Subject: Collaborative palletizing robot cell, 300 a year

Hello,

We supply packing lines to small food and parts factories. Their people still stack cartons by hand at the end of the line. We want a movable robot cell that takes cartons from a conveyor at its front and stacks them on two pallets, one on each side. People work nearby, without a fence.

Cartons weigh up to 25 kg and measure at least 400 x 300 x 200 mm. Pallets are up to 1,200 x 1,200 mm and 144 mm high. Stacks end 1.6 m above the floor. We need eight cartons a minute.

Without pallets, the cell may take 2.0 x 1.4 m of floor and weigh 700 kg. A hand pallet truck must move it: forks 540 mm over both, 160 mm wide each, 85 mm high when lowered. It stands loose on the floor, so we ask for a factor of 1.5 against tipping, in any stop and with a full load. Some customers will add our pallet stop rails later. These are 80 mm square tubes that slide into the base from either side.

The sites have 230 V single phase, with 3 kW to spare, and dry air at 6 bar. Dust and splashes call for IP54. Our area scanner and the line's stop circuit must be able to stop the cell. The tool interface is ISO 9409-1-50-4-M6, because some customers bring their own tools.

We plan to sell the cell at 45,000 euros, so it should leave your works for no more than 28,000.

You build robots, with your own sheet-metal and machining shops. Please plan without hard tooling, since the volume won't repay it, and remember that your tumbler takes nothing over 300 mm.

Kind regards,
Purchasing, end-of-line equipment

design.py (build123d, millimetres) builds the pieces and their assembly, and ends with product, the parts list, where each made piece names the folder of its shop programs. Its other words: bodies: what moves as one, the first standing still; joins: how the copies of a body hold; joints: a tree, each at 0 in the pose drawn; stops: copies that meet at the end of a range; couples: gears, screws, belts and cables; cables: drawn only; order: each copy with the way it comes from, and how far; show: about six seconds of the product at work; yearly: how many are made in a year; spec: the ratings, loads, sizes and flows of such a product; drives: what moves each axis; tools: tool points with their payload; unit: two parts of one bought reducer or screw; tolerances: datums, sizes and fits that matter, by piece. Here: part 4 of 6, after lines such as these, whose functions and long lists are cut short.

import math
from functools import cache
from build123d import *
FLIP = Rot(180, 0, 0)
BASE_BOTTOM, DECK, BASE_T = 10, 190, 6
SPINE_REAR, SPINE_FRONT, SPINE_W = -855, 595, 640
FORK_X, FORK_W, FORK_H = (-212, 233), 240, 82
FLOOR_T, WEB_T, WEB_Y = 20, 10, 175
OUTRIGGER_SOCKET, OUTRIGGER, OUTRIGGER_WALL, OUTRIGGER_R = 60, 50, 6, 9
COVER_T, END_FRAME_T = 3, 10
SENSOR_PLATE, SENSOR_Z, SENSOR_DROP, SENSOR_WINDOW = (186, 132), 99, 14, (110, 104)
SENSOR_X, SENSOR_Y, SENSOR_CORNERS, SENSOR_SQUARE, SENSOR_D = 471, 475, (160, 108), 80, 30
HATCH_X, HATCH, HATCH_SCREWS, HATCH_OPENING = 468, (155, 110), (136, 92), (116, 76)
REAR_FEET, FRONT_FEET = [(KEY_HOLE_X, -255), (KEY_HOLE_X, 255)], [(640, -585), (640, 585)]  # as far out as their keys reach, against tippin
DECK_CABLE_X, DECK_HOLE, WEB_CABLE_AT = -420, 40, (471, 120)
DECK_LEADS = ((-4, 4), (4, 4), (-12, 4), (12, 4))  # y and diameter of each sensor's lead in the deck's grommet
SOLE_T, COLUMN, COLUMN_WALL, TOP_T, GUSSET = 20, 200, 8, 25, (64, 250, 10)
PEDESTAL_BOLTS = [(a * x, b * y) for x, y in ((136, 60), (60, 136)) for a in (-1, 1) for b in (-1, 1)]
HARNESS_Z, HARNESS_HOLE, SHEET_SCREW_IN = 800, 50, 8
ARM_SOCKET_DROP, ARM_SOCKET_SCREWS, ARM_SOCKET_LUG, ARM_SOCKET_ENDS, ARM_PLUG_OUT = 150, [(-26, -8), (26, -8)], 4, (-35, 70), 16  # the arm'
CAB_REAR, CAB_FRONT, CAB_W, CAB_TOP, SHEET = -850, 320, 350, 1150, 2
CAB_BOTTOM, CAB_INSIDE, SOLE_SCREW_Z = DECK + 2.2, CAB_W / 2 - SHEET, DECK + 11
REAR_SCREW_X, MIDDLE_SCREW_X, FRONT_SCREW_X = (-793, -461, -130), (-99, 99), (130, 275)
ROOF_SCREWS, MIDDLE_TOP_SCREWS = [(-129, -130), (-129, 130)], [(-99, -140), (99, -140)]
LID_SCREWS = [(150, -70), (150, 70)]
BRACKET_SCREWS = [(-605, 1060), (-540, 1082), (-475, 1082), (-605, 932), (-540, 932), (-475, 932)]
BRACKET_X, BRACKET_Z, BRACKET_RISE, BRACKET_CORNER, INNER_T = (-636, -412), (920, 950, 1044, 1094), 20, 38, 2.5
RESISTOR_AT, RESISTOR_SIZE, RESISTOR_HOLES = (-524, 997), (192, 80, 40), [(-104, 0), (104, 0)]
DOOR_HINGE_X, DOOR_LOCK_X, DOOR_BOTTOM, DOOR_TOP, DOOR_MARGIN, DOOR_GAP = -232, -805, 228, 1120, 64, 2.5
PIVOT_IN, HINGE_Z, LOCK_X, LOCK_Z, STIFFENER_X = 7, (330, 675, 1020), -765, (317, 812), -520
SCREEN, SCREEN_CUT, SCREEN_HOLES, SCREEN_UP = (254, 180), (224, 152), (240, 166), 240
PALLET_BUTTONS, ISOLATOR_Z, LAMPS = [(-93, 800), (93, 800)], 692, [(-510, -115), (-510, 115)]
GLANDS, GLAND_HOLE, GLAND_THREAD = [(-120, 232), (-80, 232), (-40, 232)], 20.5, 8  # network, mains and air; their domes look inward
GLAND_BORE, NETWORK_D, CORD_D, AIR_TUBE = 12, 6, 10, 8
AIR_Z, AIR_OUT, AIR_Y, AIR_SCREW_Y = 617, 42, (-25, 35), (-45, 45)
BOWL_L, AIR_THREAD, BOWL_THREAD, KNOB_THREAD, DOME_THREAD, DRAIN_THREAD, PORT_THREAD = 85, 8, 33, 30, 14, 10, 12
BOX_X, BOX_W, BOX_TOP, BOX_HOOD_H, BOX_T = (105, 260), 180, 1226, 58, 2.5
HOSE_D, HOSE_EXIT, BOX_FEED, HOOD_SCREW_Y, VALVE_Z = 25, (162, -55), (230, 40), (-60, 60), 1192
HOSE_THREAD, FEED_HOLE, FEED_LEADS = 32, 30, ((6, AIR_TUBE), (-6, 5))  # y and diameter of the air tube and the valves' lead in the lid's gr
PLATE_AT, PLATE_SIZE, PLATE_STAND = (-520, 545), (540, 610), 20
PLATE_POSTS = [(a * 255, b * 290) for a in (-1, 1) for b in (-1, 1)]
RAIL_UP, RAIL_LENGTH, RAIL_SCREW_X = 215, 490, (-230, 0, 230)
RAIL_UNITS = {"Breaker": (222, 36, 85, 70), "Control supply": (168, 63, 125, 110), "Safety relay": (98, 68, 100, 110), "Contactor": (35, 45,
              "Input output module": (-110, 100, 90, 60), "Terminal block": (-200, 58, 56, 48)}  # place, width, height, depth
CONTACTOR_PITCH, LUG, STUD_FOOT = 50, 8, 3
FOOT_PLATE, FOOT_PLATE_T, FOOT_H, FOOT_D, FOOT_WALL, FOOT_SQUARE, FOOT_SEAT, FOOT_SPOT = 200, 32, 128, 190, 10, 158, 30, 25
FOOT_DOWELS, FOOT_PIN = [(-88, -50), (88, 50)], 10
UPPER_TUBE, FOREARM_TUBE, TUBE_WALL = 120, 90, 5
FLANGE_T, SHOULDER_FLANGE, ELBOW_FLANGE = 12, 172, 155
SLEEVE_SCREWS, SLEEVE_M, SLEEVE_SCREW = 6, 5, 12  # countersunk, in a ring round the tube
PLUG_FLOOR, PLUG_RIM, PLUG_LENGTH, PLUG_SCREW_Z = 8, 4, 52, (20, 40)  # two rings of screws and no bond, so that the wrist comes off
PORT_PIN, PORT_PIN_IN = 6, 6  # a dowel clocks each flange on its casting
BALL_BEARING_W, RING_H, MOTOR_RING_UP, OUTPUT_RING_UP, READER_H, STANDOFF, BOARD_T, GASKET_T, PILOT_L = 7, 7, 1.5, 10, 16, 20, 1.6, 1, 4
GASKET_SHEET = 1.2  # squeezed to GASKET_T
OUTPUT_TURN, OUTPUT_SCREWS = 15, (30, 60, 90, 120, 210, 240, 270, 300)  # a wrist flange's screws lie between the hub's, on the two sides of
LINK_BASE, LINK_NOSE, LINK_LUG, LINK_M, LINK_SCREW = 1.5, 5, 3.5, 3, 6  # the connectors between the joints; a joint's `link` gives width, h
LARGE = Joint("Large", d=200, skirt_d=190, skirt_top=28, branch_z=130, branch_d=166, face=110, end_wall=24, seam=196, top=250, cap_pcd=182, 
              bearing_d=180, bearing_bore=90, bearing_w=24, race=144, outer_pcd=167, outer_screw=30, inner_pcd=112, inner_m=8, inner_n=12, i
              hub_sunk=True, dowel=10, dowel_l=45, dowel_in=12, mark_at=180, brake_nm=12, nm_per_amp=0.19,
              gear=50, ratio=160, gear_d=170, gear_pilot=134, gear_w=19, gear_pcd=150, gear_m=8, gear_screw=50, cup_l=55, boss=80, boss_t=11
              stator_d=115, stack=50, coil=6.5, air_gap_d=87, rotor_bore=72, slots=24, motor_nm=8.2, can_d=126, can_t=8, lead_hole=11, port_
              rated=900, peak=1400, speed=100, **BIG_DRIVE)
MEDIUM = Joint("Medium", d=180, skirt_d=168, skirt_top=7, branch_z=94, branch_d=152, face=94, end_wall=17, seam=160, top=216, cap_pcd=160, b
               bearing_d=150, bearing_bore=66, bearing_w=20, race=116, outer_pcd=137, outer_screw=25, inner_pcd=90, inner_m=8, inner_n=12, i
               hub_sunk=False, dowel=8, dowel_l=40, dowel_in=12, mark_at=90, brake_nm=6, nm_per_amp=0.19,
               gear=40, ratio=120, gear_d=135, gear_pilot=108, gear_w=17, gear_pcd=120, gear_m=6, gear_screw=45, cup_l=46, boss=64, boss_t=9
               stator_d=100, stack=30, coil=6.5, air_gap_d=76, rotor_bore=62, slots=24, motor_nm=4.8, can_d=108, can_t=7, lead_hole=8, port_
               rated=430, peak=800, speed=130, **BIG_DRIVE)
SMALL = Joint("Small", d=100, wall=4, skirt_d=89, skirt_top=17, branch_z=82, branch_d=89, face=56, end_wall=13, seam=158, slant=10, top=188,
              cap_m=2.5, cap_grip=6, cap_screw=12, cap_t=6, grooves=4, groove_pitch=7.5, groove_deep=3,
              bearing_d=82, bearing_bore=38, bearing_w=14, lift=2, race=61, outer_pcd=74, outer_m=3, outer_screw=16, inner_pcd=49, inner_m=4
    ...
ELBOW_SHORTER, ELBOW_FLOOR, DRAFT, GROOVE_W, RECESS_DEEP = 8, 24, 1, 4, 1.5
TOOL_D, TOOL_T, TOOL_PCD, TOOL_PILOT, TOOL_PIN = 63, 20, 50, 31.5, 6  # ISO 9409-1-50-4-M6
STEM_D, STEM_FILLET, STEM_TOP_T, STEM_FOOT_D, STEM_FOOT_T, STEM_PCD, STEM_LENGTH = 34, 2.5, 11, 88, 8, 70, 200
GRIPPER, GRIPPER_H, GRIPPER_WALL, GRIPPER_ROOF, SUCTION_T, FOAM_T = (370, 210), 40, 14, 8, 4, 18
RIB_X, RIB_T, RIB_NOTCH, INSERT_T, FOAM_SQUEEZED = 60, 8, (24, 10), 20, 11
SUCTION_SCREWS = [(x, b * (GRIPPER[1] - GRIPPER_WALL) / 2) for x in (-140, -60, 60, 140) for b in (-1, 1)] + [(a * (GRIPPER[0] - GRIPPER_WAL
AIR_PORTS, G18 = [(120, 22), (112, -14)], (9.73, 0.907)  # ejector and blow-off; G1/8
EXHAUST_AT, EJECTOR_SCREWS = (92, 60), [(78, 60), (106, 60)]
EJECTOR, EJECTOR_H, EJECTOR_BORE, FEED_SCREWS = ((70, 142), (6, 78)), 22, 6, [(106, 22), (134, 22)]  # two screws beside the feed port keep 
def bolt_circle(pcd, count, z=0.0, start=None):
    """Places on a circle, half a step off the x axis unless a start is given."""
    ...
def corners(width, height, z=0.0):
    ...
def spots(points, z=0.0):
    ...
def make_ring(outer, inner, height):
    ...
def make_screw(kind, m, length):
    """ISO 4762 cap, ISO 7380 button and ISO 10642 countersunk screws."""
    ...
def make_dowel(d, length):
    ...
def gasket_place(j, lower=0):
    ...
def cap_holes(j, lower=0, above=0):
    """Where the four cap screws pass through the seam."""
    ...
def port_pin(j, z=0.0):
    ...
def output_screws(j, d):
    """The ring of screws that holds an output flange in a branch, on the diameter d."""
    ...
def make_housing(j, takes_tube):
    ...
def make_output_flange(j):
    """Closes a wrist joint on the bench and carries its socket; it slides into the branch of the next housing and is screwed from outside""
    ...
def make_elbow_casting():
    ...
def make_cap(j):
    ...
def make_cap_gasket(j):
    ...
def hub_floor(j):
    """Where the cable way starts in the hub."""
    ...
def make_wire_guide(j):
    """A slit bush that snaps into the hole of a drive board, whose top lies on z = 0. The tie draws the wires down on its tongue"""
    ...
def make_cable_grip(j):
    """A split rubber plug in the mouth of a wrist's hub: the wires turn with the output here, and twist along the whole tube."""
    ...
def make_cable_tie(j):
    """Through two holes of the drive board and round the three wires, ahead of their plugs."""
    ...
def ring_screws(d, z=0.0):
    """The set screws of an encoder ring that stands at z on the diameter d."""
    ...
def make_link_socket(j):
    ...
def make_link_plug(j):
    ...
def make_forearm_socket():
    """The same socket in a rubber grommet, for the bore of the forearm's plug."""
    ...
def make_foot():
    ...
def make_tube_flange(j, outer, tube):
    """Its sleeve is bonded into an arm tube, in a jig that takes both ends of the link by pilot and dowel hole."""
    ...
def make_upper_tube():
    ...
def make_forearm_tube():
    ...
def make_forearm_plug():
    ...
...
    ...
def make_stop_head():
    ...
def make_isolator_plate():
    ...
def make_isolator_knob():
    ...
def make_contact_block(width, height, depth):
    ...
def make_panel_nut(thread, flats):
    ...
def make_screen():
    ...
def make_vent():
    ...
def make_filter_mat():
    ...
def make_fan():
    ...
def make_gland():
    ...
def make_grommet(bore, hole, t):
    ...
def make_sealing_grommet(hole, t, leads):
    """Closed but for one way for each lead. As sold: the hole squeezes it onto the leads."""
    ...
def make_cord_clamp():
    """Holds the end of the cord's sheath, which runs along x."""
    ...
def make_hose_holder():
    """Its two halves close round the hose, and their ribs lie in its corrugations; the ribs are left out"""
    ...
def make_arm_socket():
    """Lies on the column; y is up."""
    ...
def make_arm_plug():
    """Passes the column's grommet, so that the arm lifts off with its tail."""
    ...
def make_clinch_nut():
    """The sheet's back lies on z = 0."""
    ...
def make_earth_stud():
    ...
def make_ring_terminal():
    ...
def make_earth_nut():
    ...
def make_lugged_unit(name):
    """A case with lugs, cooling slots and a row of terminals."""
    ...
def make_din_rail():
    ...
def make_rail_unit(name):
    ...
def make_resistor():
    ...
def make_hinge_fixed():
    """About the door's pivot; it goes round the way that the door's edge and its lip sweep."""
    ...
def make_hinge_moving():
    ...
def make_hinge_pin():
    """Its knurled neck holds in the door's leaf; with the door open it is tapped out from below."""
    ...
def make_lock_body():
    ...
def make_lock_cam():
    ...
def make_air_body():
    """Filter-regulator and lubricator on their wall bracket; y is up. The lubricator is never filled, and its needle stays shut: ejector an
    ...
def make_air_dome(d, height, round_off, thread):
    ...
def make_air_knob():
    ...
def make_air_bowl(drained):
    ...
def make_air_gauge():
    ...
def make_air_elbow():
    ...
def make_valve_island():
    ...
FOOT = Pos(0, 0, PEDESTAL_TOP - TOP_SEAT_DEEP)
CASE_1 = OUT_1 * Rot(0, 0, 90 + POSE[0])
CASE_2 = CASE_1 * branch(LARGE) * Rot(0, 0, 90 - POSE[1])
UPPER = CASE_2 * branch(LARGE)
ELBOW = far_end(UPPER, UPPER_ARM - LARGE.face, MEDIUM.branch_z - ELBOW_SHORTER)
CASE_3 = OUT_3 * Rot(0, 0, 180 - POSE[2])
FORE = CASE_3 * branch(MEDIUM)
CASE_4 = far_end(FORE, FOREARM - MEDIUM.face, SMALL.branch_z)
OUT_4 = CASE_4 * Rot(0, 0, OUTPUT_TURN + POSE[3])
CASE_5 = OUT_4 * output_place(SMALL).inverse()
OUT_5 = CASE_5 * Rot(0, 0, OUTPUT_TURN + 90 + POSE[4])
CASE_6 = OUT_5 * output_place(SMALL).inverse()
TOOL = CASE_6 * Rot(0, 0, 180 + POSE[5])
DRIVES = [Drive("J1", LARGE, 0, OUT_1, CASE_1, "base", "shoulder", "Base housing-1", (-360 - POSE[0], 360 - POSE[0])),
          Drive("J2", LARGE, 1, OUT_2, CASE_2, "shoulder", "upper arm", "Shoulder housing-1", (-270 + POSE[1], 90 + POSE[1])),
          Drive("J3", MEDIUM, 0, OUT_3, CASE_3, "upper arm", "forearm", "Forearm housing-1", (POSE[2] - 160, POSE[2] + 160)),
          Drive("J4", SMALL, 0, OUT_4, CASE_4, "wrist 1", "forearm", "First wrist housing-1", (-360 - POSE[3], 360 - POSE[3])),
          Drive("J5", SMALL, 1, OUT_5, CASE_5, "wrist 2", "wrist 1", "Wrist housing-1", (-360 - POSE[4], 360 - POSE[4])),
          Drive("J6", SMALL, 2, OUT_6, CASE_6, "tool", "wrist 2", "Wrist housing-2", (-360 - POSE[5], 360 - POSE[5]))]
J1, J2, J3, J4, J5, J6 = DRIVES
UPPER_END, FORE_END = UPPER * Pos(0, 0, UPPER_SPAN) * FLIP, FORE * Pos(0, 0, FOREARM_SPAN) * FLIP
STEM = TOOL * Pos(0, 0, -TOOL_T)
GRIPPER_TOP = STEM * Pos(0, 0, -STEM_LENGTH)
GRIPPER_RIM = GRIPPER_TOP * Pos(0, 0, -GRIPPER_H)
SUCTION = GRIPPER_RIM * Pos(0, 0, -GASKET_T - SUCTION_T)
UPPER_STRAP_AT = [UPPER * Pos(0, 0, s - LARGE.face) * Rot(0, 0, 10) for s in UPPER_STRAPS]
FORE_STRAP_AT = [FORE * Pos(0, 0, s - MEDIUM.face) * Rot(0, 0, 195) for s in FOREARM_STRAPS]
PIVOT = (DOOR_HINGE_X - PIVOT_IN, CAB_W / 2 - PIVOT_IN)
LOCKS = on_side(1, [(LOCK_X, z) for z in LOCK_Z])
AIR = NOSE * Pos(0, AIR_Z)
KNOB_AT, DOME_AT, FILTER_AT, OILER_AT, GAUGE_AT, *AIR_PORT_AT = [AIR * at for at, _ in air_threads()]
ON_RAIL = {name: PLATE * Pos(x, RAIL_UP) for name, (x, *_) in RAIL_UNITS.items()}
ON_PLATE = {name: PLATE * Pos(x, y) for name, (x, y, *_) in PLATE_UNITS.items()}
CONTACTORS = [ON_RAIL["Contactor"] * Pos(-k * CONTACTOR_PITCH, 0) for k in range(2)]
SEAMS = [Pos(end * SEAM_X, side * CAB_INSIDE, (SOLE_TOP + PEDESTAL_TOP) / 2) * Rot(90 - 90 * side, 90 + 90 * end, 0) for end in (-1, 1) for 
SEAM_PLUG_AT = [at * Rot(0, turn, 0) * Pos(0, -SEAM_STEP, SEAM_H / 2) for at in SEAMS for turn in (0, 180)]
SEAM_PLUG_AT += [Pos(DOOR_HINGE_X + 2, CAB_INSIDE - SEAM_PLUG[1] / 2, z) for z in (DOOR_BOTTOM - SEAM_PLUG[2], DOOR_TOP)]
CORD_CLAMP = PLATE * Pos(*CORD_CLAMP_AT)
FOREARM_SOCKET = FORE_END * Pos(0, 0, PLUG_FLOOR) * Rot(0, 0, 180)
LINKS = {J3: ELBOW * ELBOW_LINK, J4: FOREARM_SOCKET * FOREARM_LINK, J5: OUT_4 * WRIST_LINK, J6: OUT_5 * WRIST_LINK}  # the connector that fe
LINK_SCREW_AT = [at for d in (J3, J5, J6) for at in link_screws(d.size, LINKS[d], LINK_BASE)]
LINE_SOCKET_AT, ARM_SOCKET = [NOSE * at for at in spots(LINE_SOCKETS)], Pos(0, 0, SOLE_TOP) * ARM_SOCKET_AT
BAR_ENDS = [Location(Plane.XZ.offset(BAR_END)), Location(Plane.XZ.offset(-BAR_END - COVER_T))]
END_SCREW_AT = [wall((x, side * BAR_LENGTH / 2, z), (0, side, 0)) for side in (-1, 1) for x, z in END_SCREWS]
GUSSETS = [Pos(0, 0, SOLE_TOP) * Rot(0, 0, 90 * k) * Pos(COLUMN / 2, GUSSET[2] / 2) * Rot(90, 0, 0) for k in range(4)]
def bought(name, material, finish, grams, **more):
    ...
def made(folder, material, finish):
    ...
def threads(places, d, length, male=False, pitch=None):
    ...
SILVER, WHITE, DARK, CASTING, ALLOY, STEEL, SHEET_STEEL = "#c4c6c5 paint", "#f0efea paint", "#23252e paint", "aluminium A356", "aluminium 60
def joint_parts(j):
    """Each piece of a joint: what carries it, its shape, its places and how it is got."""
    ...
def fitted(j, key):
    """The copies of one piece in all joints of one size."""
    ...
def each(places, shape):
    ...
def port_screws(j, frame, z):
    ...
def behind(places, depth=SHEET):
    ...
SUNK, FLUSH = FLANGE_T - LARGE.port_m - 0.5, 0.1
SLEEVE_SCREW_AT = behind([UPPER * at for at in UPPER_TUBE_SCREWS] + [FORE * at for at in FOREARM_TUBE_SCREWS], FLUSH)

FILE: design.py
OUTPUT_SCREW_AT = {d.name: behind([d.frame["out"] * at for at in output_screws(d.size, d.size.branch_d)], FLUSH) for d in (J4, J5)}
PORT_PIN_AT = [frame * port_pin(j, -PORT_PIN_IN) for j, frame in ((LARGE, UPPER), (MEDIUM, UPPER_END), (MEDIUM, FORE), (SMALL, FORE_END))]
GRIP_AT = {d.name: d.frame["out"] * Pos(0, 0, hub_floor(d.size)) * Rot(0, 0, -90 - OUTPUT_TURN) for d in (J4, J5)}
GUIDE_AT = {d.name: d.frame["case"] * Pos(0, 0, d.size.board_z + BOARD_T) for d in DRIVES[:5]}  # no wires go on through J6
TIE_AT = {d.name: d.frame["case"] * Pos(d.size.tie_at[0], 0, d.size.board_z) for d in DRIVES[:5]}
FLANGE_SCREW_AT = port_screws(LARGE, UPPER, SUNK) + port_screws(MEDIUM, UPPER_END, SUNK) + port_screws(MEDIUM, FORE, SUNK)
SKIRT_SCREW_AT = [at for xs in (REAR_SCREW_X, MIDDLE_SCREW_X, FRONT_SCREW_X) for side in SIDES for at in sole_screws(side, xs)]
UNIT_SCREW_AT = [PLATE * at * Pos(0, 0, 3) for at in unit_threads()]
FOOT_BOLT_AT = [FOOT * at for at in corners(FOOT_SQUARE, FOOT_SQUARE, FOOT_SEAT)]
GLAND_AT = [NOSE * at for at in spots(GLANDS)]
CLINCH_AT = {"Electrical plate-1": behind([PLATE * at for at in plate_threads()], INNER_T), "Hose box base-1": spots(HOOD_SCREWS, BOX_TOP - SHEET - BOX_T),
             "Resistor bracket-1": behind(on_side(-1, BRACKET_SCREWS, SHEET) + [RESISTOR * at for at in spots(RESISTOR_HOLES)], INNER_T)}
STUD_AT = {"Electrical plate-1": PLATE * Pos(-190, -230), "Vent side-1": wall((-200, -CAB_INSIDE, 300), (0, 1, 0)), "Door-1": wall((-300, CAB_INSIDE, 440), (0, -1, 0)),
           "Pedestal column-1": wall((-COLUMN / 2, 50, 560), (-1, 0, 0)), "Middle cover-1": wall((-60, -CAB_INSIDE, 600), (0, 1, 0)), "Middle cover-2": wall((60, CAB_INSIDE, 600), (0, -1, 0)),
           "Front cover-1": wall((CAB_FRONT - SHEET, 110, 340), (-1, 0, 0))}
ELBOW_CAP = ELBOW * Pos(0, 0, -ELBOW_SHORTER)

if __name__ == "__main__":
    assembly = Compound(children=[
        Pos() * make_spine(),  # Spine-1
        Pos() * make_crossbar(),  # Crossbar-1
        *each(spots([(x, 0) for x in FORK_X], BASE_BOTTOM), make_fork_channel()),  # Fork channel
        wall((SPINE_REAR, 0, BASE_BOTTOM), (-1, 0, 0)) * make_rear_plate(),  # Rear plate-1
        Pos(0, 0, BASE_BOTTOM) * make_floor("rear"),  # Rear floor-1
        Pos(0, 0, BASE_BOTTOM) * make_floor("middle"),  # Middle floor-1
        Pos(0, 0, BASE_BOTTOM) * make_floor("front"),  # Front floor-1
        Pos(0, 0, BASE_BOTTOM) * make_floor("crossbar"),  # Crossbar floor-1
        *each([Location(Plane.XZ.offset(y)) for y in (WEB_Y, -WEB_Y - WEB_T)], make_web()),  # Web
        Pos(0, 0, DECK_UNDER) * make_pedestal_pad(),  # Pedestal pad-1
        Pos(SOCKET_AT[0], 0, SOCKET_AT[1]) * Rot(90, 0, 0) * make_rail_socket(),  # Rail socket-1
        *each(OUTRIGGER_SOCKETS, make_outrigger_socket()),  # Outrigger socket
        *each([Location(Plane.XZ.offset(y)) for y in (BAR_END - END_FRAME_T, -BAR_END)], make_end_frame()),  # End frame
        *each(BAR_ENDS, make_end_cover()),  # End cover
        *each(END_SCREW_AT, make_screw("ISO7380", 5, 10)),  # End cover screw
        *each([wall((SOCKET_AT[0], side * BAR_END, SOCKET_AT[1]), (0, side, 0)) for side in (-1, 1)], make_socket_plug()),  # Socket plug
        *each(spots(REAR_FEET + FRONT_FEET + OUTRIGGER_FEET), make_levelling_foot()),  # Levelling foot
        *each(OUTRIGGERS, make_outrigger_tube()),  # Outrigger tube
        *each([at * Pos(0, 0, OUTRIGGER_OUT) for at in OUTRIGGERS], make_outrigger_end()),  # Outrigger end
        *each(spots(OUTRIGGER_FEET, OUTRIGGER_SOCKET_AT[1] - OUTRIGGER / 2), make_outrigger_plate()),  # Outrigger plate
        *each(OUTRIGGER_SCREWS, make_screw("ISO7380", 6, 20)),  # Outrigger screw
        *each(SENSORS, make_sensor_plate()),  # Sensor plate
        *each([at * Pos(0, -SENSOR_DROP) for at in SENSORS], make_pallet_sensor()),  # Pallet sensor
        *each([at * Pos(0, -SENSOR_DROP) * corner for at in SENSORS for corner in corners(SENSOR_SQUARE, SENSOR_SQUARE, COVER_T)], make_screw("ISO7380", 5, 10)),  # Sensor screw
        *each([at * corner for at in SENSORS for corner in corners(*SENSOR_CORNERS, COVER_T)], make_screw("ISO7380", 6, 10)),  # Sensor plate screw
        Pos(HATCH_X, 0, DECK) * make_hatch(),  # Hatch-1
        *each([Pos(HATCH_X, 0, DECK) * corner for corner in corners(*HATCH_SCREWS, COVER_T)], make_screw("ISO7380", 5, 10)),  # Hatch screw

        Pos() * make_sole(),  # Pedestal sole-1
        Pos(0, 0, SOLE_TOP) * make_column(),  # Pedestal column-1
        *each(GUSSETS, make_gusset()),  # Gusset
        Pos(0, 0, PEDESTAL_TOP) * make_pedestal_top(),  # Pedestal top-1
        *each(spots(PEDESTAL_BOLTS, SOLE_TOP), make_screw("ISO4762", 16, 45)),  # Pedestal bolt

        Pos() * make_cabinet_side(-1),  # Vent side-1
        Pos() * make_cabinet_side(1),  # Door side-1
        Pos() * make_console(),  # Console-1
        Pos() * make_rebate_spacer(),  # Rebate spacer-1
        Pos() * make_door_rebate(),  # Door rebate-1
        Pos() * make_door_buffer(),  # Door buffer-1
        Pos() * make_door(),  # Door-1
        Pos(STIFFENER_X, CAB_INSIDE, DOOR_BOTTOM + 50) * make_door_stiffener(),  # Door stiffener-1
        Pos(*PIVOT) * make_door_lip(),  # Door lip-1
        *each([Pos(*PIVOT, z) for z in HINGE_Z], make_hinge_fixed()),  # Hinge frame leaf
        *each([Pos(*PIVOT, z) for z in HINGE_Z], make_hinge_moving()),  # Hinge door leaf
        *each([Pos(*PIVOT, z) for z in HINGE_Z], make_hinge_pin()),  # Hinge pin
        *each(LOCKS, make_lock_body()),  # Lock body
        *each(LOCKS, make_lock_cam()),  # Lock cam
        *each(behind(LOCKS), make_panel_nut(22, 27)),  # Lock nut
        *each([Rot(0, 0, 0), Rot(0, 0, 180)], make_middle_cover()),  # Middle cover
        Pos() * make_front_cover(),  # Front cover-1
        Pos() * make_front_lid(),  # Front lid-1
        *each(SEAMS, make_seam_strip()),  # Seam strip
        *each(SEAMS, make_seam_foam()),  # Seam foam
        *each(SEAM_PLUG_AT, make_seam_plug()),  # Seam end foam
        Pos() * make_skirt_seal(),  # Skirt seal-1
        *each(SKIRT_SCREW_AT, make_screw("ISO7380", 5, 10)),  # Skirt screw
        *each(spots(ROOF_SCREWS + top_screws()[4:], CAB_TOP), make_screw("ISO7380", 5, 10)),  # Roof screw
        Pos() * make_box_base(),  # Hose box base-1
        *each(spots(LID_SCREWS, CAB_TOP + BOX_T), make_screw("ISO7380", 5, 12)),  # Hose box screw
        Pos() * make_box_hood(),  # Hose box hood-1
        Pos(*HOSE_EXIT, BOX_TOP) * make_hose_holder(),  # Hose holder-1
        Pos(*HOSE_EXIT, BOX_TOP - SHEET) * make_panel_nut(HOSE_THREAD, 36),  # Hose holder nut-1
        Pos(*BOX_FEED, CAB_TOP) * make_sealing_grommet(FEED_HOLE, SHEET, FEED_LEADS),  # Feed grommet-1
        Pos(0, 0, SOLE_TOP) * HARNESS_AT * make_grommet(44, HARNESS_HOLE, COLUMN_WALL),  # Column grommet-1
        ARM_SOCKET * make_arm_socket(),  # Arm socket-1
        ARM_SOCKET * make_arm_plug(),  # Arm plug-1
        *each([ARM_SOCKET * at for at in spots(ARM_SOCKET_SCREWS, ARM_SOCKET_LUG)], make_screw("ISO7380", 5, 12)),  # Arm socket screw
        Pos(DECK_CABLE_X, 0, DECK) * make_sealing_grommet(DECK_HOLE, BASE_T, DECK_LEADS),  # Deck grommet-1
        *each([at for places in CLINCH_AT.values() for at in places], make_clinch_nut()),  # Clinch nut
        *each(STUD_AT.values(), make_earth_stud()),  # Earth stud
        *each(behind(STUD_AT.values(), -STUD_FOOT), make_ring_terminal()),  # Ring terminal
        *each(behind(STUD_AT.values(), -STUD_FOOT - 1), make_earth_nut()),  # Earth nut
        *each(spots(HOOD_SCREWS, BOX_TOP), make_screw("ISO7380", 4, 8)),  # Hood screw
        VALVES * make_valve_island(),  # Valve island-1
        *each([VALVES * at * FLIP for at in spots(VALVE_HOLES, -BOX_T)], make_screw("ISO7380", 4, 10)),  # Valve screw
        AIR * make_air_body(),  # Air unit body-1
        KNOB_AT * make_air_knob(),  # Air regulator knob-1
        DOME_AT * make_air_dome(20, 28, 6, DOME_THREAD),  # Oiler dome-1
        FILTER_AT * make_air_bowl(True),  # Filter bowl-1
        OILER_AT * make_air_bowl(False),  # Oiler bowl-1
        FILTER_AT * Pos(0, 0, BOWL_L) * make_air_dome(15, 17, 3, DRAIN_THREAD),  # Filter drain-1
        GAUGE_AT * make_air_gauge(),  # Air gauge-1
        AIR_PORT_AT[0] * make_air_elbow(),  # Inlet elbow-1
        AIR_PORT_AT[1] * make_air_elbow(),  # Outlet elbow-1
        *each([AIR * Pos(y, 50, -SHEET) * FLIP for y in AIR_SCREW_Y], make_screw("ISO7380", 5, 8)),  # Air unit screw
        *each([at * FLIP for at in behind(GLAND_AT)], make_gland()),  # Cable gland
        GLAND_AT[0] * Pos(0, 0, -22) * make_ring(GLAND_BORE, NETWORK_D, 10),  # Network gland insert-1
        GLAND_AT[1] * Pos(0, 0, -22) * make_ring(GLAND_BORE, CORD_D, 10),  # Mains gland insert-1
        GLAND_AT[2] * Pos(0, 0, -22) * make_ring(GLAND_BORE, AIR_TUBE, 10),  # Air gland insert-1
        *each([at * FLIP for at in GLAND_AT], make_panel_nut(20, 24)),  # Gland nut
        *each(LINE_SOCKET_AT, make_operator(27, 2, 14)),  # Line socket
        *each(behind(LINE_SOCKET_AT), make_panel_nut(22, 27)),  # Line socket nut
        *each(VENTS, make_vent()),  # Vent grille
        *each(VENTS, make_filter_mat()),  # Filter mat
        VENTS[0] * Pos(0, 0, -18) * make_fan(),  # Fan-1
        SCREEN_AT * make_screen(),  # Touch screen-1
        *each([SCREEN_AT * at * FLIP for at in corners(*SCREEN_HOLES, -SHEET)], make_screw("ISO7380", 4, 8)),  # Screen screw
        *each(BUTTONS, make_operator(29.5, 8, 23)),  # Button bezel
        *each(behind(BUTTONS, -4), make_lens(22.6, 4, 1)),  # Button lens
        *each(BUTTONS, make_contact_block(30, 40, 36)),  # Button contacts
        STOP * make_operator(29.5, 11, keyed=True),  # Emergency stop body-1
        STOP * Pos(0, 0, 11) * make_stop_head(),  # Emergency stop head-1

        STOP * make_contact_block(30, 40, 36),  # Emergency stop contacts-1
        ISOLATOR * make_isolator_plate(),  # Isolator plate-1
        ISOLATOR * Pos(0, 0, 10) * make_isolator_knob(),  # Isolator knob-1
        ISOLATOR * make_contact_block(54, 60, 52),  # Isolator switch-1
        SERVICE * make_service_socket(),  # Service socket-1
        *each(spots(LAMPS, CAB_TOP), make_operator(48, 26)),  # Lamp base
        *each(spots(LAMPS, CAB_TOP + 26), make_lens(44, 28, 20)),  # Lamp dome
        *each(behind(PANEL_HOLES), make_panel_nut(22, 27)),  # Panel nut
        Pos() * make_resistor_bracket(),  # Resistor bracket-1
        *each(on_side(-1, BRACKET_SCREWS), make_screw("ISO7380", 4, 8)),  # Bracket screw
        RESISTOR * make_resistor(),  # Braking resistor-1
        *each([RESISTOR * at for at in spots(RESISTOR_HOLES, 3)], make_screw("ISO7380", 4, 8)),  # Resistor screw
        *each([PLATE * at for at in spots(PLATE_POSTS, -INNER_T - PLATE_STAND)], make_ring(14, 6, PLATE_STAND)),  # Weld boss
        PLATE * make_electrical_plate(),  # Electrical plate-1
        *each([PLATE * at for at in spots(PLATE_POSTS)], make_screw("ISO7380", 6, 12)),  # Plate screw
        PLATE * Pos(0, RAIL_UP) * make_din_rail(),  # DIN rail-1
        *each([PLATE * Pos(x, RAIL_UP, 1) for x in RAIL_SCREW_X], make_screw("ISO7380", 4, 6)),  # Rail screw
        ON_RAIL["Breaker"] * make_rail_unit("Breaker"),  # Breaker-1
        ON_RAIL["Control supply"] * make_rail_unit("Control supply"),  # Control supply-1
        ON_RAIL["Safety relay"] * make_rail_unit("Safety relay"),  # Safety relay-1
        *each(CONTACTORS, make_rail_unit("Contactor")),  # Contactor
        ON_RAIL["Precharge resistor"] * make_rail_unit("Precharge resistor"),  # Precharge resistor-1
        ON_RAIL["Input output module"] * make_rail_unit("Input output module"),  # Input output module-1
        ON_RAIL["Terminal block"] * make_rail_unit("Terminal block"),  # Terminal block-1
        ON_PLATE["Arm supply"] * make_lugged_unit("Arm supply"),  # Arm supply-1
        ON_PLATE["Controller"] * make_lugged_unit("Controller"),  # Controller-1
        ON_PLATE["Mains filter"] * make_lugged_unit("Mains filter"),  # Mains filter-1
        ON_PLATE["Earth bar"] * make_lugged_unit("Earth bar"),  # Earth bar-1
        ON_PLATE["Fuse block"] * make_lugged_unit("Fuse block"),  # Fuse block-1
        ON_PLATE["Brake chopper"] * make_lugged_unit("Brake chopper"),  # Brake chopper-1
        CORD_CLAMP * make_cord_clamp(),  # Cord clamp-1
        *each(UNIT_SCREW_AT, make_screw("ISO7380", 4, 8)),  # Unit screw

        FOOT * make_foot(),  # Arm foot-1
        *each([FOOT * at for at in spots(FOOT_DOWELS, -12)], make_dowel(FOOT_PIN, 24)),  # Foot dowel
        *each(FOOT_BOLT_AT, make_ring(24, 13, 2.5)),  # Foot washer
        *each(behind(FOOT_BOLT_AT, -2.5), make_screw("ISO4762", 12, 55)),  # Foot bolt
        CASE_1 * make_housing(LARGE, False),  # Base housing-1
        CASE_2 * make_housing(LARGE, True),  # Shoulder housing-1
        UPPER * make_tube_flange(LARGE, SHOULDER_FLANGE, UPPER_TUBE),  # Shoulder flange-1
        UPPER * Pos(0, 0, FLANGE_T) * make_upper_tube(),  # Upper arm tube-1
        UPPER_END * make_tube_flange(MEDIUM, ELBOW_FLANGE, UPPER_TUBE),  # Elbow flange-1
        ELBOW * make_elbow_casting(),  # Elbow casting-1
        ELBOW * gasket_place(MEDIUM, ELBOW_SHORTER) * make_cap_gasket(MEDIUM),  # Elbow cap gasket-1
        ELBOW_CAP * make_cap(MEDIUM),  # Elbow cap-1
        *each([ELBOW_CAP * at for at in cap_holes(MEDIUM, above=GASKET_T + MEDIUM.cap_grip)], make_screw("ISO4762", MEDIUM.cap_m, MEDIUM.cap_screw)),  # Elbow cap screw
        CASE_3 * make_housing(MEDIUM, True),  # Forearm housing-1
        FORE * make_tube_flange(MEDIUM, ELBOW_FLANGE, FOREARM_TUBE),  # Forearm flange-1
        FORE * Pos(0, 0, FLANGE_T) * make_forearm_tube(),  # Forearm tube-1
        *each(FLANGE_SCREW_AT, make_screw("ISO4762", 6, 16)),  # Flange screw
        *each(SLEEVE_SCREW_AT, make_screw("ISO10642", SLEEVE_M, SLEEVE_SCREW)),  # Sleeve screw
        *each(PORT_PIN_AT, make_dowel(PORT_PIN, 2 * PORT_PIN_IN)),  # Flange dowel
        FORE_END * make_forearm_plug(),  # Forearm plug-1
        *each(port_screws(SMALL, FORE_END, PLUG_FLOOR), make_screw("ISO4762", 5, 16)),  # Plug screw
        CASE_4 * make_housing(SMALL, True),  # First wrist housing-1
        *each([CASE_5, CASE_6], make_housing(SMALL, False)),  # Wrist housing
        *each([OUT_4, OUT_5], make_output_flange(SMALL)),  # Small output flange
        *each(OUTPUT_SCREW_AT["J4"] + OUTPUT_SCREW_AT["J5"], make_screw("ISO10642", SMALL.output_m, SMALL.output_screw)),  # Small output screw
        *each(GRIP_AT.values(), make_cable_grip(SMALL)),  # Small cable grip
        *each([GUIDE_AT[d.name] for d in (J1, J2, J3)], make_wire_guide(LARGE)),  # Large wire guide
        *each([GUIDE_AT[d.name] for d in (J4, J5)], make_wire_guide(SMALL)),  # Small wire guide
        LINKS[J3] * make_link_socket(MEDIUM),  # Elbow socket-1
        LINKS[J3] * make_link_plug(MEDIUM),  # Elbow plug-1
        FOREARM_SOCKET * make_forearm_socket(),  # Forearm socket-1
        *each([LINKS[J5], LINKS[J6]], make_link_socket(SMALL)),  # Wrist socket
        *each([LINKS[J4], LINKS[J5], LINKS[J6]], make_link_plug(SMALL)),  # Wrist plug
        *each(LINK_SCREW_AT, make_screw("ISO4762", LINK_M, LINK_SCREW)),  # Link socket screw
        *each([TIE_AT[d.name] for d in (J1, J2, J3)], make_cable_tie(LARGE)),  # Large cable tie
        *each([TIE_AT[d.name] for d in (J4, J5)], make_cable_tie(SMALL)),  # Small cable tie
        *each(UPPER_STRAP_AT, make_strap(UPPER_TUBE)),  # Upper arm strap
        *each(FORE_STRAP_AT, make_strap(FOREARM_TUBE)),  # Forearm strap

        *fitted(LARGE, "gap ring"),  # Large gap ring
        *fitted(LARGE, "output bearing outer ring"),  # Large output bearing outer ring
        *fitted(LARGE, "output bearing inner ring"),  # Large output bearing inner ring
        *fitted(LARGE, "bearing screw"),  # Large bearing screw
        *fitted(LARGE, "output hub"),  # Large output hub
        *fitted(LARGE, "guide tube"),  # Large guide tube
        *fitted(LARGE, "output dowel"),  # Large output dowel
        *fitted(LARGE, "hub screw"),  # Large hub screw
        *fitted(LARGE, "flexspline"),  # Large flexspline
        *fitted(LARGE, "flexspline screw"),  # Large flexspline screw
        *fitted(LARGE, "circular spline"),  # Large circular spline
        *fitted(LARGE, "wave generator"),  # Large wave generator
        *fitted(LARGE, "wave generator screw"),  # Large wave generator screw
        *fitted(LARGE, "front plate"),  # Large front plate
        *fitted(LARGE, "O-ring"),  # Large O-ring
        *fitted(LARGE, "shaft seal"),  # Large shaft seal
        *fitted(LARGE, "motor can"),  # Large motor can
        *fitted(LARGE, "motor stator"),  # Large motor stator
        *fitted(LARGE, "motor winding"),  # Large motor winding
        *fitted(LARGE, "motor rotor"),  # Large motor rotor
        *fitted(LARGE, "rotor shaft"),  # Large rotor shaft
        *fitted(LARGE, "rotor bearing outer ring"),  # Large rotor bearing outer ring
        *fitted(LARGE, "rotor bearing inner ring"),  # Large rotor bearing inner ring
        *fitted(LARGE, "bearing shim"),  # Large bearing shim
        *fitted(LARGE, "tail bearing outer ring"),  # Large tail bearing outer ring
        *fitted(LARGE, "tail bearing inner ring"),  # Large tail bearing inner ring
        *fitted(LARGE, "tail seal"),  # Large tail seal
        *fitted(LARGE, "brake"),  # Large brake
        *fitted(LARGE, "brake disc"),  # Large brake disc
        *fitted(LARGE, "brake screw"),  # Large brake screw
        *fitted(LARGE, "motor encoder ring"),  # Large motor encoder ring
        *fitted(LARGE, "motor ring screw"),  # Large motor ring screw
        *fitted(LARGE, "output encoder ring"),  # Large output encoder ring
        *fitted(LARGE, "output ring screw"),  # Large output ring screw
        *fitted(LARGE, "encoder reader"),  # Large encoder reader
        *fitted(LARGE, "reader screw"),  # Large reader screw
        *fitted(LARGE, "gear screw"),  # Large gear screw
        *fitted(LARGE, "standoff"),  # Large standoff
        *fitted(LARGE, "board rest"),  # Large board rest
        *fitted(LARGE, "drive board"),  # Large drive board
        *fitted(LARGE, "board screw"),  # Large board screw
        *fitted(LARGE, "heat pad"),  # Large heat pad
        *fitted(LARGE, "cap gasket"),  # Large cap gasket
        *fitted(LARGE, "cap"),  # Large cap
        *fitted(LARGE, "cap screw"),  # Large cap screw

        *fitted(MEDIUM, "gap ring"),  # Medium gap ring
        *fitted(MEDIUM, "output bearing outer ring"),  # Medium output bearing outer ring
        *fitted(MEDIUM, "output bearing inner ring"),  # Medium output bearing inner ring
        *fitted(MEDIUM, "bearing screw"),  # Medium bearing screw
        *fitted(MEDIUM, "output hub"),  # Medium output hub
        *fitted(MEDIUM, "guide tube"),  # Medium guide tube
        *fitted(MEDIUM, "output dowel"),  # Medium output dowel
        *fitted(MEDIUM, "hub screw"),  # Medium hub screw
        *fitted(MEDIUM, "flexspline"),  # Medium flexspline
        *fitted(MEDIUM, "flexspline screw"),  # Medium flexspline screw
        *fitted(MEDIUM, "circular spline"),  # Medium circular spline
        *fitted(MEDIUM, "wave generator"),  # Medium wave generator
        *fitted(MEDIUM, "wave generator screw"),  # Medium wave generator screw
        *fitted(MEDIUM, "front plate"),  # Medium front plate
        *fitted(MEDIUM, "O-ring"),  # Medium O-ring
        *fitted(MEDIUM, "shaft seal"),  # Medium shaft seal
        *fitted(MEDIUM, "motor can"),  # Medium motor can
        *fitted(MEDIUM, "motor stator"),  # Medium motor stator
        *fitted(MEDIUM, "motor winding"),  # Medium motor winding
        *fitted(MEDIUM, "motor rotor"),  # Medium motor rotor
        *fitted(MEDIUM, "rotor shaft"),  # Medium rotor shaft
        *fitted(MEDIUM, "rotor bearing outer ring"),  # Medium rotor bearing outer ring
        *fitted(MEDIUM, "rotor bearing inner ring"),  # Medium rotor bearing inner ring
        *fitted(MEDIUM, "bearing shim"),  # Medium bearing shim
        *fitted(MEDIUM, "tail bearing outer ring"),  # Medium tail bearing outer ring
        *fitted(MEDIUM, "tail bearing inner ring"),  # Medium tail bearing inner ring
        *fitted(MEDIUM, "tail seal"),  # Medium tail seal
        *fitted(MEDIUM, "brake"),  # Medium brake
        *fitted(MEDIUM, "brake disc"),  # Medium brake disc
        *fitted(MEDIUM, "brake screw"),  # Medium brake screw
        *fitted(MEDIUM, "motor encoder ring"),  # Medium motor encoder ring
        *fitted(MEDIUM, "motor ring screw"),  # Medium motor ring screw
        *fitted(MEDIUM, "output encoder ring"),  # Medium output encoder ring
        *fitted(MEDIUM, "output ring screw"),  # Medium output ring screw
        *fitted(MEDIUM, "encoder reader"),  # Medium encoder reader
        *fitted(MEDIUM, "reader screw"),  # Medium reader screw
        *fitted(MEDIUM, "gear screw"),  # Medium gear screw
        *fitted(MEDIUM, "standoff"),  # Medium standoff
        *fitted(MEDIUM, "board rest"),  # Medium board rest
        *fitted(MEDIUM, "drive board"),  # Medium drive board
        *fitted(MEDIUM, "board screw"),  # Medium board screw
        *fitted(MEDIUM, "heat pad"),  # Medium heat pad
        *fitted(MEDIUM, "cap gasket"),  # Medium cap gasket
        *fitted(MEDIUM, "cap"),  # Medium cap
        *fitted(MEDIUM, "cap screw"),  # Medium cap screw

        *fitted(SMALL, "gap ring"),  # Small gap ring
        *fitted(SMALL, "output bearing outer ring"),  # Small output bearing outer ring
        *fitted(SMALL, "output bearing inner ring"),  # Small output bearing inner ring
        *fitted(SMALL, "bearing screw"),  # Small bearing screw
        *fitted(SMALL, "output hub"),  # Small output hub
        *fitted(SMALL, "guide tube"),  # Small guide tube
        *fitted(SMALL, "output dowel"),  # Small output dowel
        *fitted(SMALL, "hub screw"),  # Small hub screw
        *fitted(SMALL, "flexspline"),  # Small flexspline
        *fitted(SMALL, "flexspline screw"),  # Small flexspline screw
        *fitted(SMALL, "circular spline"),  # Small circular spline
        *fitted(SMALL, "wave generator"),  # Small wave generator
        *fitted(SMALL, "wave generator screw"),  # Small wave generator screw
        *fitted(SMALL, "front plate"),  # Small front plate
        *fitted(SMALL, "O-ring"),  # Small O-ring
        *fitted(SMALL, "shaft seal"),  # Small shaft seal
        *fitted(SMALL, "motor can"),  # Small motor can
        *fitted(SMALL, "motor stator"),  # Small motor stator
        *fitted(SMALL, "motor winding"),  # Small motor winding
        *fitted(SMALL, "motor rotor"),  # Small motor rotor
        *fitted(SMALL, "rotor shaft"),  # Small rotor shaft
        *fitted(SMALL, "rotor bearing outer ring"),  # Small rotor bearing outer ring
        *fitted(SMALL, "rotor bearing inner ring"),  # Small rotor bearing inner ring
        *fitted(SMALL, "bearing shim"),  # Small bearing shim
        *fitted(SMALL, "tail bearing outer ring"),  # Small tail bearing outer ring
        *fitted(SMALL, "tail bearing inner ring"),  # Small tail bearing inner ring
        *fitted(SMALL, "tail seal"),  # Small tail seal
        *fitted(SMALL, "brake"),  # Small brake
        *fitted(SMALL, "brake disc"),  # Small brake disc
        *fitted(SMALL, "brake screw"),  # Small brake screw
        *fitted(SMALL, "motor encoder ring"),  # Small motor encoder ring
        *fitted(SMALL, "motor ring screw"),  # Small motor ring screw
        *fitted(SMALL, "output encoder ring"),  # Small output encoder ring
        *fitted(SMALL, "output ring screw"),  # Small output ring screw
        *fitted(SMALL, "encoder reader"),  # Small encoder reader
        *fitted(SMALL, "reader screw"),  # Small reader screw
        *fitted(SMALL, "gear screw"),  # Small gear screw
        *fitted(SMALL, "standoff"),  # Small standoff
        *fitted(SMALL, "drive board"),  # Small drive board
        *fitted(SMALL, "board screw"),  # Small board screw
        *fitted(SMALL, "cap gasket"),  # Small cap gasket
        *fitted(SMALL, "cap"),  # Small cap
        *fitted(SMALL, "cap screw"),  # Small cap screw

        TOOL * make_tool_flange(),  # Tool flange-1
        STEM * Pos(TOOL_PCD / 2, 0, -6) * make_dowel(TOOL_PIN, 12),  # Tool dowel-1
        STEM * make_stem(),  # Stem-1
        *each([STEM * at * FLIP for at in bolt_circle(TOOL_PCD, 4, -STEM_TOP_T)], make_screw("ISO7380", 6, 20)),  # Tool screw
        *each([GRIPPER_TOP * at for at in bolt_circle(STEM_PCD, 4, STEM_FOOT_T, 0)], make_screw("ISO4762", 6, 16)),  # Stem screw
        GRIPPER_RIM * make_gripper_body(),  # Gripper body-1
        *each([GRIPPER_TOP * Pos(x, 0, -GRIPPER_ROOF - INSERT_T) for x, _ in gripper_pockets()[:2]], make_chamber_insert()),  # Chamber insert
        GRIPPER_TOP * Pos(0, 0, -GRIPPER_ROOF - (GASKET_T + GASKET_SHEET) / 2) * make_ejector_gasket(),  # Ejector gasket-1
        GRIPPER_TOP * Pos(0, 0, -GRIPPER_ROOF - GASKET_T) * make_ejector(),  # Vacuum ejector-1
        *each([GRIPPER_TOP * at for at in spots(FEED_SCREWS)], make_screw("ISO7380", 4, 16)),  # Feed screw
        GRIPPER_TOP * make_silencer(),  # Exhaust silencer-1
        *each([GRIPPER_TOP * at for at in spots(EJECTOR_SCREWS, 13)], make_screw("ISO4762", 4, 30)),  # Ejector screw
        *each([GRIPPER_TOP * at for at in spots(AIR_PORTS)], make_push_in_fitting()),  # Push-in fitting
        SUCTION * Pos(0, 0, SUCTION_T + (GASKET_T - GASKET_SHEET) / 2) * make_gripper_gasket(),  # Gripper gasket-1
        SUCTION * make_suction_plate(),  # Suction plate-1
        *each([SUCTION * at * FLIP for at in spots(SUCTION_SCREWS, FLUSH)], make_screw("ISO10642", 4, 12)),  # Suction plate screw
        SUCTION * Pos(0, 0, -FOAM_T) * make_foam_pad(),  # Foam pad-1
    ])


# ======== The product
def names(piece, count, first=1):
    return [f"{piece}-{k}" for k in range(first, first + count)]


def way(frame, x=0, y=0, z=1):
    """A direction of a frame, in the product's axes."""
    return [round(v, 6) for v in ((frame * Pos(x, y, z)).position - frame.position).normalized()]


def put(copies, direction=None, travel=60):
    copies = [copies] if isinstance(copies, str) else copies
    return {"put": copies, "from": list(direction), "travel": travel} if direction else {"put": copies}


def one_by_one(copies, places, travel=40, z=1):
    """Copies that each come along their own axis; those that share it go in one step."""
    steps = {}
    for copy, at in zip(copies, places):
        steps.setdefault(tuple(v + 0 for v in way(at, z=z)), []).append(copy)
    return [put(group, direction, travel) for direction, group in steps.items()]


def round_post(copies, places, post, travel, aside=200):
    """Screws beside a tube: each half of them comes in from its own side, and then along its axis."""
    half = lambda at: 1 if (post.inverse() * at).position.Y > -0.01 else -1
    return [{"put": [copy for copy, at in zip(copies, places) if half(at) == side], "path": [[travel * v for v in way(places[0])], [aside * v for v in way(post, 0, side, 0)]]} for side in (-1, 1)]


def clinch_nuts(sheet):
    first = 1 + sum(len(CLINCH_AT[name]) for name in list(CLINCH_AT)[:list(CLINCH_AT).index(sheet)])
    return names("Clinch nut", len(CLINCH_AT[sheet]), first)


def clinch_steps(sheet):
    return one_by_one(clinch_nuts(sheet), CLINCH_AT[sheet], 10, -1)


def earth_point(sheet):
    return [f"{piece}-{list(STUD_AT).index(sheet) + 1}" for piece in ("Earth stud", "Ring terminal", "Earth nut")]


def earth_steps(sheet):
    return [put(copy, way(STUD_AT[sheet]), 15) for copy in earth_point(sheet)]


def seam_steps(first):
    """The two strips of the cabinet, or of the front cover; after the coat, their foam."""
    pair = (first, first + 1)
    return [*[put(f"Seam strip-{k + 1}", way(SEAMS[k], 0, -1, 0), 20) for k in pair], *[put(f"Seam foam-{k + 1}", way(SEAMS[k], 0, 1, 0), 20) for k in pair],
            *[put(names("Seam end foam", 2, 2 * k + 1), way(SEAMS[k], 1, 0, 0), 40) for k in pair]]


def group(name, *steps):
    return {"group": name, "steps": list(steps)}


def cap_steps(gasket, cap, screws, frame):
    return [put(gasket, way(frame), 120), put(cap, way(frame), 120), put(screws, way(frame), 100)]


def wire_holds(d):
    """The guide and the tie on a joint's board, and the grip in a wrist's hub."""
    size, number = "Small" if d.size is SMALL else "Large", DRIVES.index(d) % 3 + 1
    return {piece: f"{size} {piece}-{number}" for piece, places in (("wire guide", GUIDE_AT), ("cable tie", TIE_AT), ("cable grip", GRIP_AT)) if d.name in places}


def drive_steps(d):
    """A joint is built and greased on the bench: along its own axis, from the cap's side, on the piece that its output drives."""
    j, c, up, down, far = d.size, d.copies, way(d.frame["case"]), way(d.frame["case"], z=-1), d.size.top + 20
    outer, inner = c("rotor bearing outer ring"), c("rotor bearing inner ring")
    set_screws = lambda key: one_by_one(c(key), [d.frame["case"] * at for at in ring_screws(0)], 8)
    return [
        group(f"{d.name} rotor", put(c("rotor shaft")), put(c("motor rotor"), down, 100), put([outer[0], inner[0]], down, 30), put([outer[1], inner[1]], up, 50),
              put(c("tail bearing outer ring", "tail bearing inner ring"), up, 30), put(c("tail seal"), up, 30)),
        group(f"{d.name} front", put(c("front plate")), put(c("shaft seal"), down, 20), put(c("O-ring"), down, 20)),
        group(f"{d.name} motor", put(c("motor can")), put(c("motor stator", "motor winding"), down, 100), put(c("bearing shim"), down, 100), put(f"@{d.name} rotor", down, 130), put(f"@{d.name} front", down, 40),
              put(c("wave generator"), down, 30), put(c("wave generator screw"), down, 40), put(c("brake", "brake disc"), up, 40), put(c("brake screw"), up, 40),
              put(c("motor encoder ring"), up, 20), *set_screws("motor ring screw")),
        group(f"{d.name} housing", put(d.housing), put(c("output bearing outer ring", "output bearing inner ring"), down, 40), put(c("bearing screw"), down, 40)),
        put(c("output dowel"), up, 20), put(c("gap ring"), up, 50), put(f"@{d.name} housing", up, 60), put(c("output hub"), up, far), put(c("hub screw"), up, far), put(c("flexspline"), up, far),
        put(c("flexspline screw"), up, far), put(c("circular spline"), up, far), put(f"@{d.name} motor", up, far), put(c("gear screw"), up, far), put(c("guide tube"), up, far),
        put(c("output encoder ring"), up, 60), *set_screws("output ring screw"), put(c("encoder reader"), up, 60), put(c("reader screw"), up, 60),
        put(c("standoff") if j is SMALL else c("standoff", "board rest"), up, 60)]


def closing_steps(d):
    """Its leads are drawn in and plugged to the board, which is then screwed down; with its cap on it is run in and calibrated, and stays shut."""
    c, up, down, holds = d.copies, way(d.frame["case"]), way(d.frame["case"], z=-1), wire_holds(d)
    return [*([put(holds["cable grip"], down, 40)] if "cable grip" in holds else []), put(c("drive board"), up, 40), put(c("board screw"), up, 40),
            *([put(holds["wire guide"], up, 20), {"put": [holds["cable tie"]], "in_place": "tied"}] if holds else []),
            *([] if d.size is SMALL else [group(f"{d.name} cap", put(c("cap")), put(c("heat pad"), down, 60))]),
            *cap_steps(c("cap gasket"), c("cap") if d.size is SMALL else f"@{d.name} cap", c("cap screw"), d.frame["case"])]


def module(d, *before_closing):
    return group(d.name, put(OUTPUTS[d]), *drive_steps(d), *before_closing, *closing_steps(d))


def link_copies(d):
    """Plug, socket and screws of the connector that feeds a joint."""
    return {J3: ["Elbow plug-1", "Elbow socket-1", *names("Link socket screw", 2)], J4: ["Wrist plug-1", "Forearm socket-1"],
            J5: ["Wrist plug-2", "Wrist socket-1", *names("Link socket screw", 2, 3)], J6: ["Wrist plug-3", "Wrist socket-2", *names("Link socket screw", 2, 5)]}[d]


def socket_steps(d, travel=20):
    _, socket, *screws = link_copies(d)
    return [put(socket, way(LINKS[d]), travel), put(screws, way(LINKS[d]), travel)]


def plug_in(d):
    return put(link_copies(d)[0], way(LINKS[d], 1, 0, 0), 50)


def output_screw_names(d):
    return names(f"{d.size.name} output screw", len(OUTPUT_SCREWS), 1 + len(OUTPUT_SCREWS) * (d is J5))


def output_screw_steps(d):
    return one_by_one(output_screw_names(d), OUTPUT_SCREW_AT[d.name], 25)


def sleeve_screw_steps(first_ring, rings):
    first, count = first_ring * SLEEVE_SCREWS, rings * SLEEVE_SCREWS
    return one_by_one(names("Sleeve screw", count, first + 1), SLEEVE_SCREW_AT[first:], 20)


def joint_joins(d, output):
    """Stator and rotor are bonded with epoxy, the guide tube with retaining compound. With the encoder rings off, brake and motor slide off over it."""
    c, holds = d.copy, wire_holds(d)
    return [[c("guide tube"), c("output hub"), "glue"], [c("motor stator"), c("motor can"), "glue"], [c("motor rotor"), c("rotor shaft"), "glue"],
            [c("shaft seal"), c("front plate"), "press"], *[[pin, output, "press"] for pin in d.copies("output dowel")],
            *[[ring, c("rotor shaft"), "press"] for ring in d.copies("rotor bearing inner ring", "tail bearing outer ring", "tail seal")],
            *([] if d.size is SMALL else [[c("heat pad"), c("cap"), "glue"]]), *([[holds["cable grip"], c("guide tube"), "press"]] if "cable grip" in holds else []),
            *([[holds["cable tie"], c("drive board"), "tie"], [holds["wire guide"], c("drive board"), "snap"]] if holds else [])]


def hinge(name, on, moves, frame, travel=None, z=1, **more):
    return {"name": name, "type": "hinge", "on": on, "moves": moves, "at": list(frame.position), "axis": way(frame, z=z), **({"range": list(travel)} if travel else {}), **more}


def seat(d, z, frame=Location(), fit="H7"):
    return {"at": [round(v, 3) for v in (frame * Pos(0, d / 2, z)).position], "size": fit, "ra": 1.6}


def welds(*pairs):
    return [[a, b, "weld"] for a, others in pairs for b in ([others] if isinstance(others, str) else others)]


OUTPUTS = dict(zip(DRIVES, ["Arm foot-1", J1.housing, "Elbow casting-1", *names("Small output flange", 2), "Tool flange-1"]))
X, Y, Z, MX, MY, MZ = (1, 0, 0), (0, 1, 0), (0, 0, 1), (-1, 0, 0), (0, -1, 0), (0, 0, -1)
DOOR_SWING = round(2 * math.degrees(math.atan((PIVOT_IN + DOOR_GAP) / PIVOT_IN)), 1)  # until the door's face meets the edge of the opening
ON_RAIL_COPIES = [f"{name}-1" for name in RAIL_UNITS] + ["Contactor-2"]
FLOOR_COPIES = ["Rear floor-1", "Middle floor-1", "Front floor-1"]
FRAME_LEAVES, DOOR_LEAVES, HINGE_PINS = [names(f"Hinge {piece}", len(HINGE_Z)) for piece in ("frame leaf", "door leaf", "pin")]

ELBOW_COVER = ["Elbow cap gasket-1", "Elbow cap-1", *names("Elbow cap screw", 4)]
BUTTON_UNIT, STOP_UNIT, LAMP_UNIT = "lit flush push button switch, 22 mm, 1 NO, 24 V", "mushroom emergency stop switch, 22 mm, 2 NC, 24 V", "dome signal lamp 48, three colours with buzzer, 24 V 2 W"
ISOLATOR_UNIT, AIR_UNIT, VENT_UNIT = "lockable isolator switch, 2 poles, 230 V 25 A, 22 mm mounting", "air filter, regulator valve and lubricator unit, 10 bar", "clip-in filter vent 150, IP54, the upper one with fan 24 V 6 W"
HINGE_UNIT, LOCK_UNIT = "concealed weld-on cabinet hinge with removable pin 5", "quarter-turn cabinet lock M22 with flats, square key, cam 46"
ARM_CONNECTOR = "keyed, latching hybrid connector with cable clamps, 2 x 70 A and 6 signal contacts, 60 V"
ELBOW_CONNECTOR, WRIST_CONNECTOR = [f"keyed, latching hybrid connector, 2 x {amps} A and 5 signal contacts, 100 V" for amps in (60, 20)]
GLAND_UNIT, GLAND_INSERTS = "cable gland M20 x 1.5", [f"{lead} gland insert" for lead in ("Network", "Mains", "Air")]
air_stud = lambda d: threads([Location()], d, AIR_THREAD - 1, male=True, pitch=1.5)
M22 = threads([Location()], 22, 16, male=True, pitch=1.5)
# All screws of pedestal, arm and gripper go in with medium thread lock, which also seals those that open into the vacuum; foot, circular splines, flanges and plug sit on flange sealant
SCREWS = {"ISO7380 M5x10": ["End cover screw", "Sensor screw", "Hatch screw", "Skirt screw", "Roof screw"], "ISO7380 M6x10": ["Sensor plate screw"], "ISO7380 M5x12": ["Hose box screw", "Arm socket screw"], "ISO7380 M5x8": ["Air unit screw"],
          "ISO7380 M4x6": ["Rail screw"], "ISO7380 M4x8": ["Hood screw", "Bracket screw", "Screen screw", "Resistor screw", "Unit screw"], "ISO7380 M4x10": ["Valve screw"], "ISO7380 M6x12": ["Plate screw"],
          "ISO4762 M16x45": ["Pedestal bolt"], "ISO4762 M12x55": ["Foot bolt"], "ISO7089 M12": ["Foot washer"], "ISO2338 10x24": ["Foot dowel"], "ISO2338 6x12": ["Tool dowel", "Flange dowel"], "ISO4762 M4x16": ["Elbow cap screw"],
          "ISO7380 M6x20": ["Tool screw", "Outrigger screw"], "ISO7380 M4x16": ["Feed screw"], "ISO4762 M3x6": ["Link socket screw"],
          "ISO4762 M6x16": ["Flange screw", "Stem screw"], "ISO4762 M5x16": ["Plug screw"], "ISO4762 M4x30": ["Ejector screw"], "ISO10642 M4x12": ["Suction plate screw"], "ISO4032 M6": ["Earth nut"]}
BRIGHT = [*SCREWS["ISO7380 M5x10"], "Sensor plate screw", "Outrigger screw", "Bracket screw", "Foot bolt", "Foot washer", "Stem screw"]
MADE = {(STEEL, WHITE): ["Spine", "Crossbar", "Fork channel", "Rear plate", "Rear floor", "Middle floor", "Front floor", "Crossbar floor", "Web", "Pedestal pad", "Rail socket", "Outrigger socket", "End frame", "End cover", "Sensor plate",
                         "Hatch", "Pedestal sole", "Pedestal column", "Gusset", "Pedestal top"],
        (SHEET_STEEL, WHITE): ["Vent side", "Door side", "Console", "Rebate spacer", "Door rebate", "Door", "Door stiffener", "Middle cover", "Front cover", "Front lid", "Seam strip"],
        (STEEL, "#e3b21c paint"): ["Outrigger tube", "Outrigger end", "Outrigger plate"],
        (SHEET_STEEL, DARK): ["Hose box base", "Hose box hood"], ("galvanised steel DX51D", "zinc steel"): ["Resistor bracket", "Electrical plate"],
        (CASTING, SILVER): ["Arm foot", "Base housing", "Shoulder housing", "Elbow casting", "Forearm housing", "First wrist housing", "Wrist housing"],
        (ALLOY, DARK): ["Shoulder flange", "Upper arm tube", "Elbow flange", "Forearm flange", "Forearm tube", "Gripper body"],
        (ALLOY, "aluminium"): ["Forearm plug", "Small output flange", "Tool flange", "Stem"], (ALLOY, "black anodised aluminium"): ["Suction plate"],
        ("rubber NBR", "dark grey rubber"): ["Gripper gasket", "Ejector gasket"], ("foam", "black foam"): ["Foam pad", "Chamber insert"], ("PA12", "white plastic"): ["Large wire guide", "Small wire guide"]}
PIECES = {
    **{f"{j.name} {key}": part[3] for j in (LARGE, MEDIUM, SMALL) for key, part in joint_parts(j).items()},
    **{name: {"bought": size, **({"finish": "zinc steel"} if name in BRIGHT else {})} for size, group_of in SCREWS.items() for name in group_of},
    **{name: made(name.lower().replace(" ", "_"), *how) for how, group_of in MADE.items() for name in group_of},
    "Sleeve screw": {"bought": f"ISO10642 M{SLEEVE_M}x{SLEEVE_SCREW}", "finish": DARK},  # flush, and in the colour of what they lie in
    "Small output screw": {"bought": f"ISO10642 M{SMALL.output_m}x{SMALL.output_screw}", "finish": SILVER},
    "Elbow cap": joint_parts(MEDIUM)["cap"][3], "Elbow cap gasket": joint_parts(MEDIUM)["cap gasket"][3],
    "Socket plug": bought("ribbed tube plug 90 x 90", "LDPE", "#2e2c2c plastic", 55),
    "Levelling foot": bought("low levelling foot M16 x 62, pad 80, with a locking patch", "steel", "zinc steel", 310, threads=threads([Pos(0, 0, 70)], 16, 62, male=True)),
    "Pallet sensor": bought("photoelectric pallet sensor 30 on a square flange, 24 V 1 W", "PBT", "black plastic", 140, threads=threads(corners(SENSOR_SQUARE, SENSOR_SQUARE), 5, 8)),
    "Hinge frame leaf": bought(HINGE_UNIT, "mild steel", WHITE, 90), "Hinge door leaf": bought(HINGE_UNIT, "mild steel", WHITE, 35), "Hinge pin": bought(HINGE_UNIT, "steel", "zinc steel", 6),
    "Lock body": bought(LOCK_UNIT, "zinc", "black paint", 25, threads=threads([Location()], 22, 10, male=True, pitch=1.5)), "Lock cam": bought(LOCK_UNIT, "steel", "zinc steel", 35),
    "Lock nut": bought("panel nut M22 x 1.5, steel", "steel", "zinc steel", 10, threads=threads([Location()], 22, 6, pitch=1.5)),
    **dict.fromkeys(("Panel nut", "Line socket nut"), bought("panel nut M22 x 1.5", "PA6", "grey plastic", 3, threads=threads([Location()], 22, 6, pitch=1.5))),
    "Line socket": bought("flush panel socket, 12 poles, 22 mm, IP65", "PA6", "white plastic", 15, threads=M22),
    "Arm socket": bought(ARM_CONNECTOR, "PC", "grey plastic", 80), "Arm plug": bought(ARM_CONNECTOR, "PC", "black plastic", 70),
    "Elbow socket": bought(ELBOW_CONNECTOR, "PA6", "grey plastic", 22), "Elbow plug": bought(ELBOW_CONNECTOR, "PA6", "black plastic", 16),
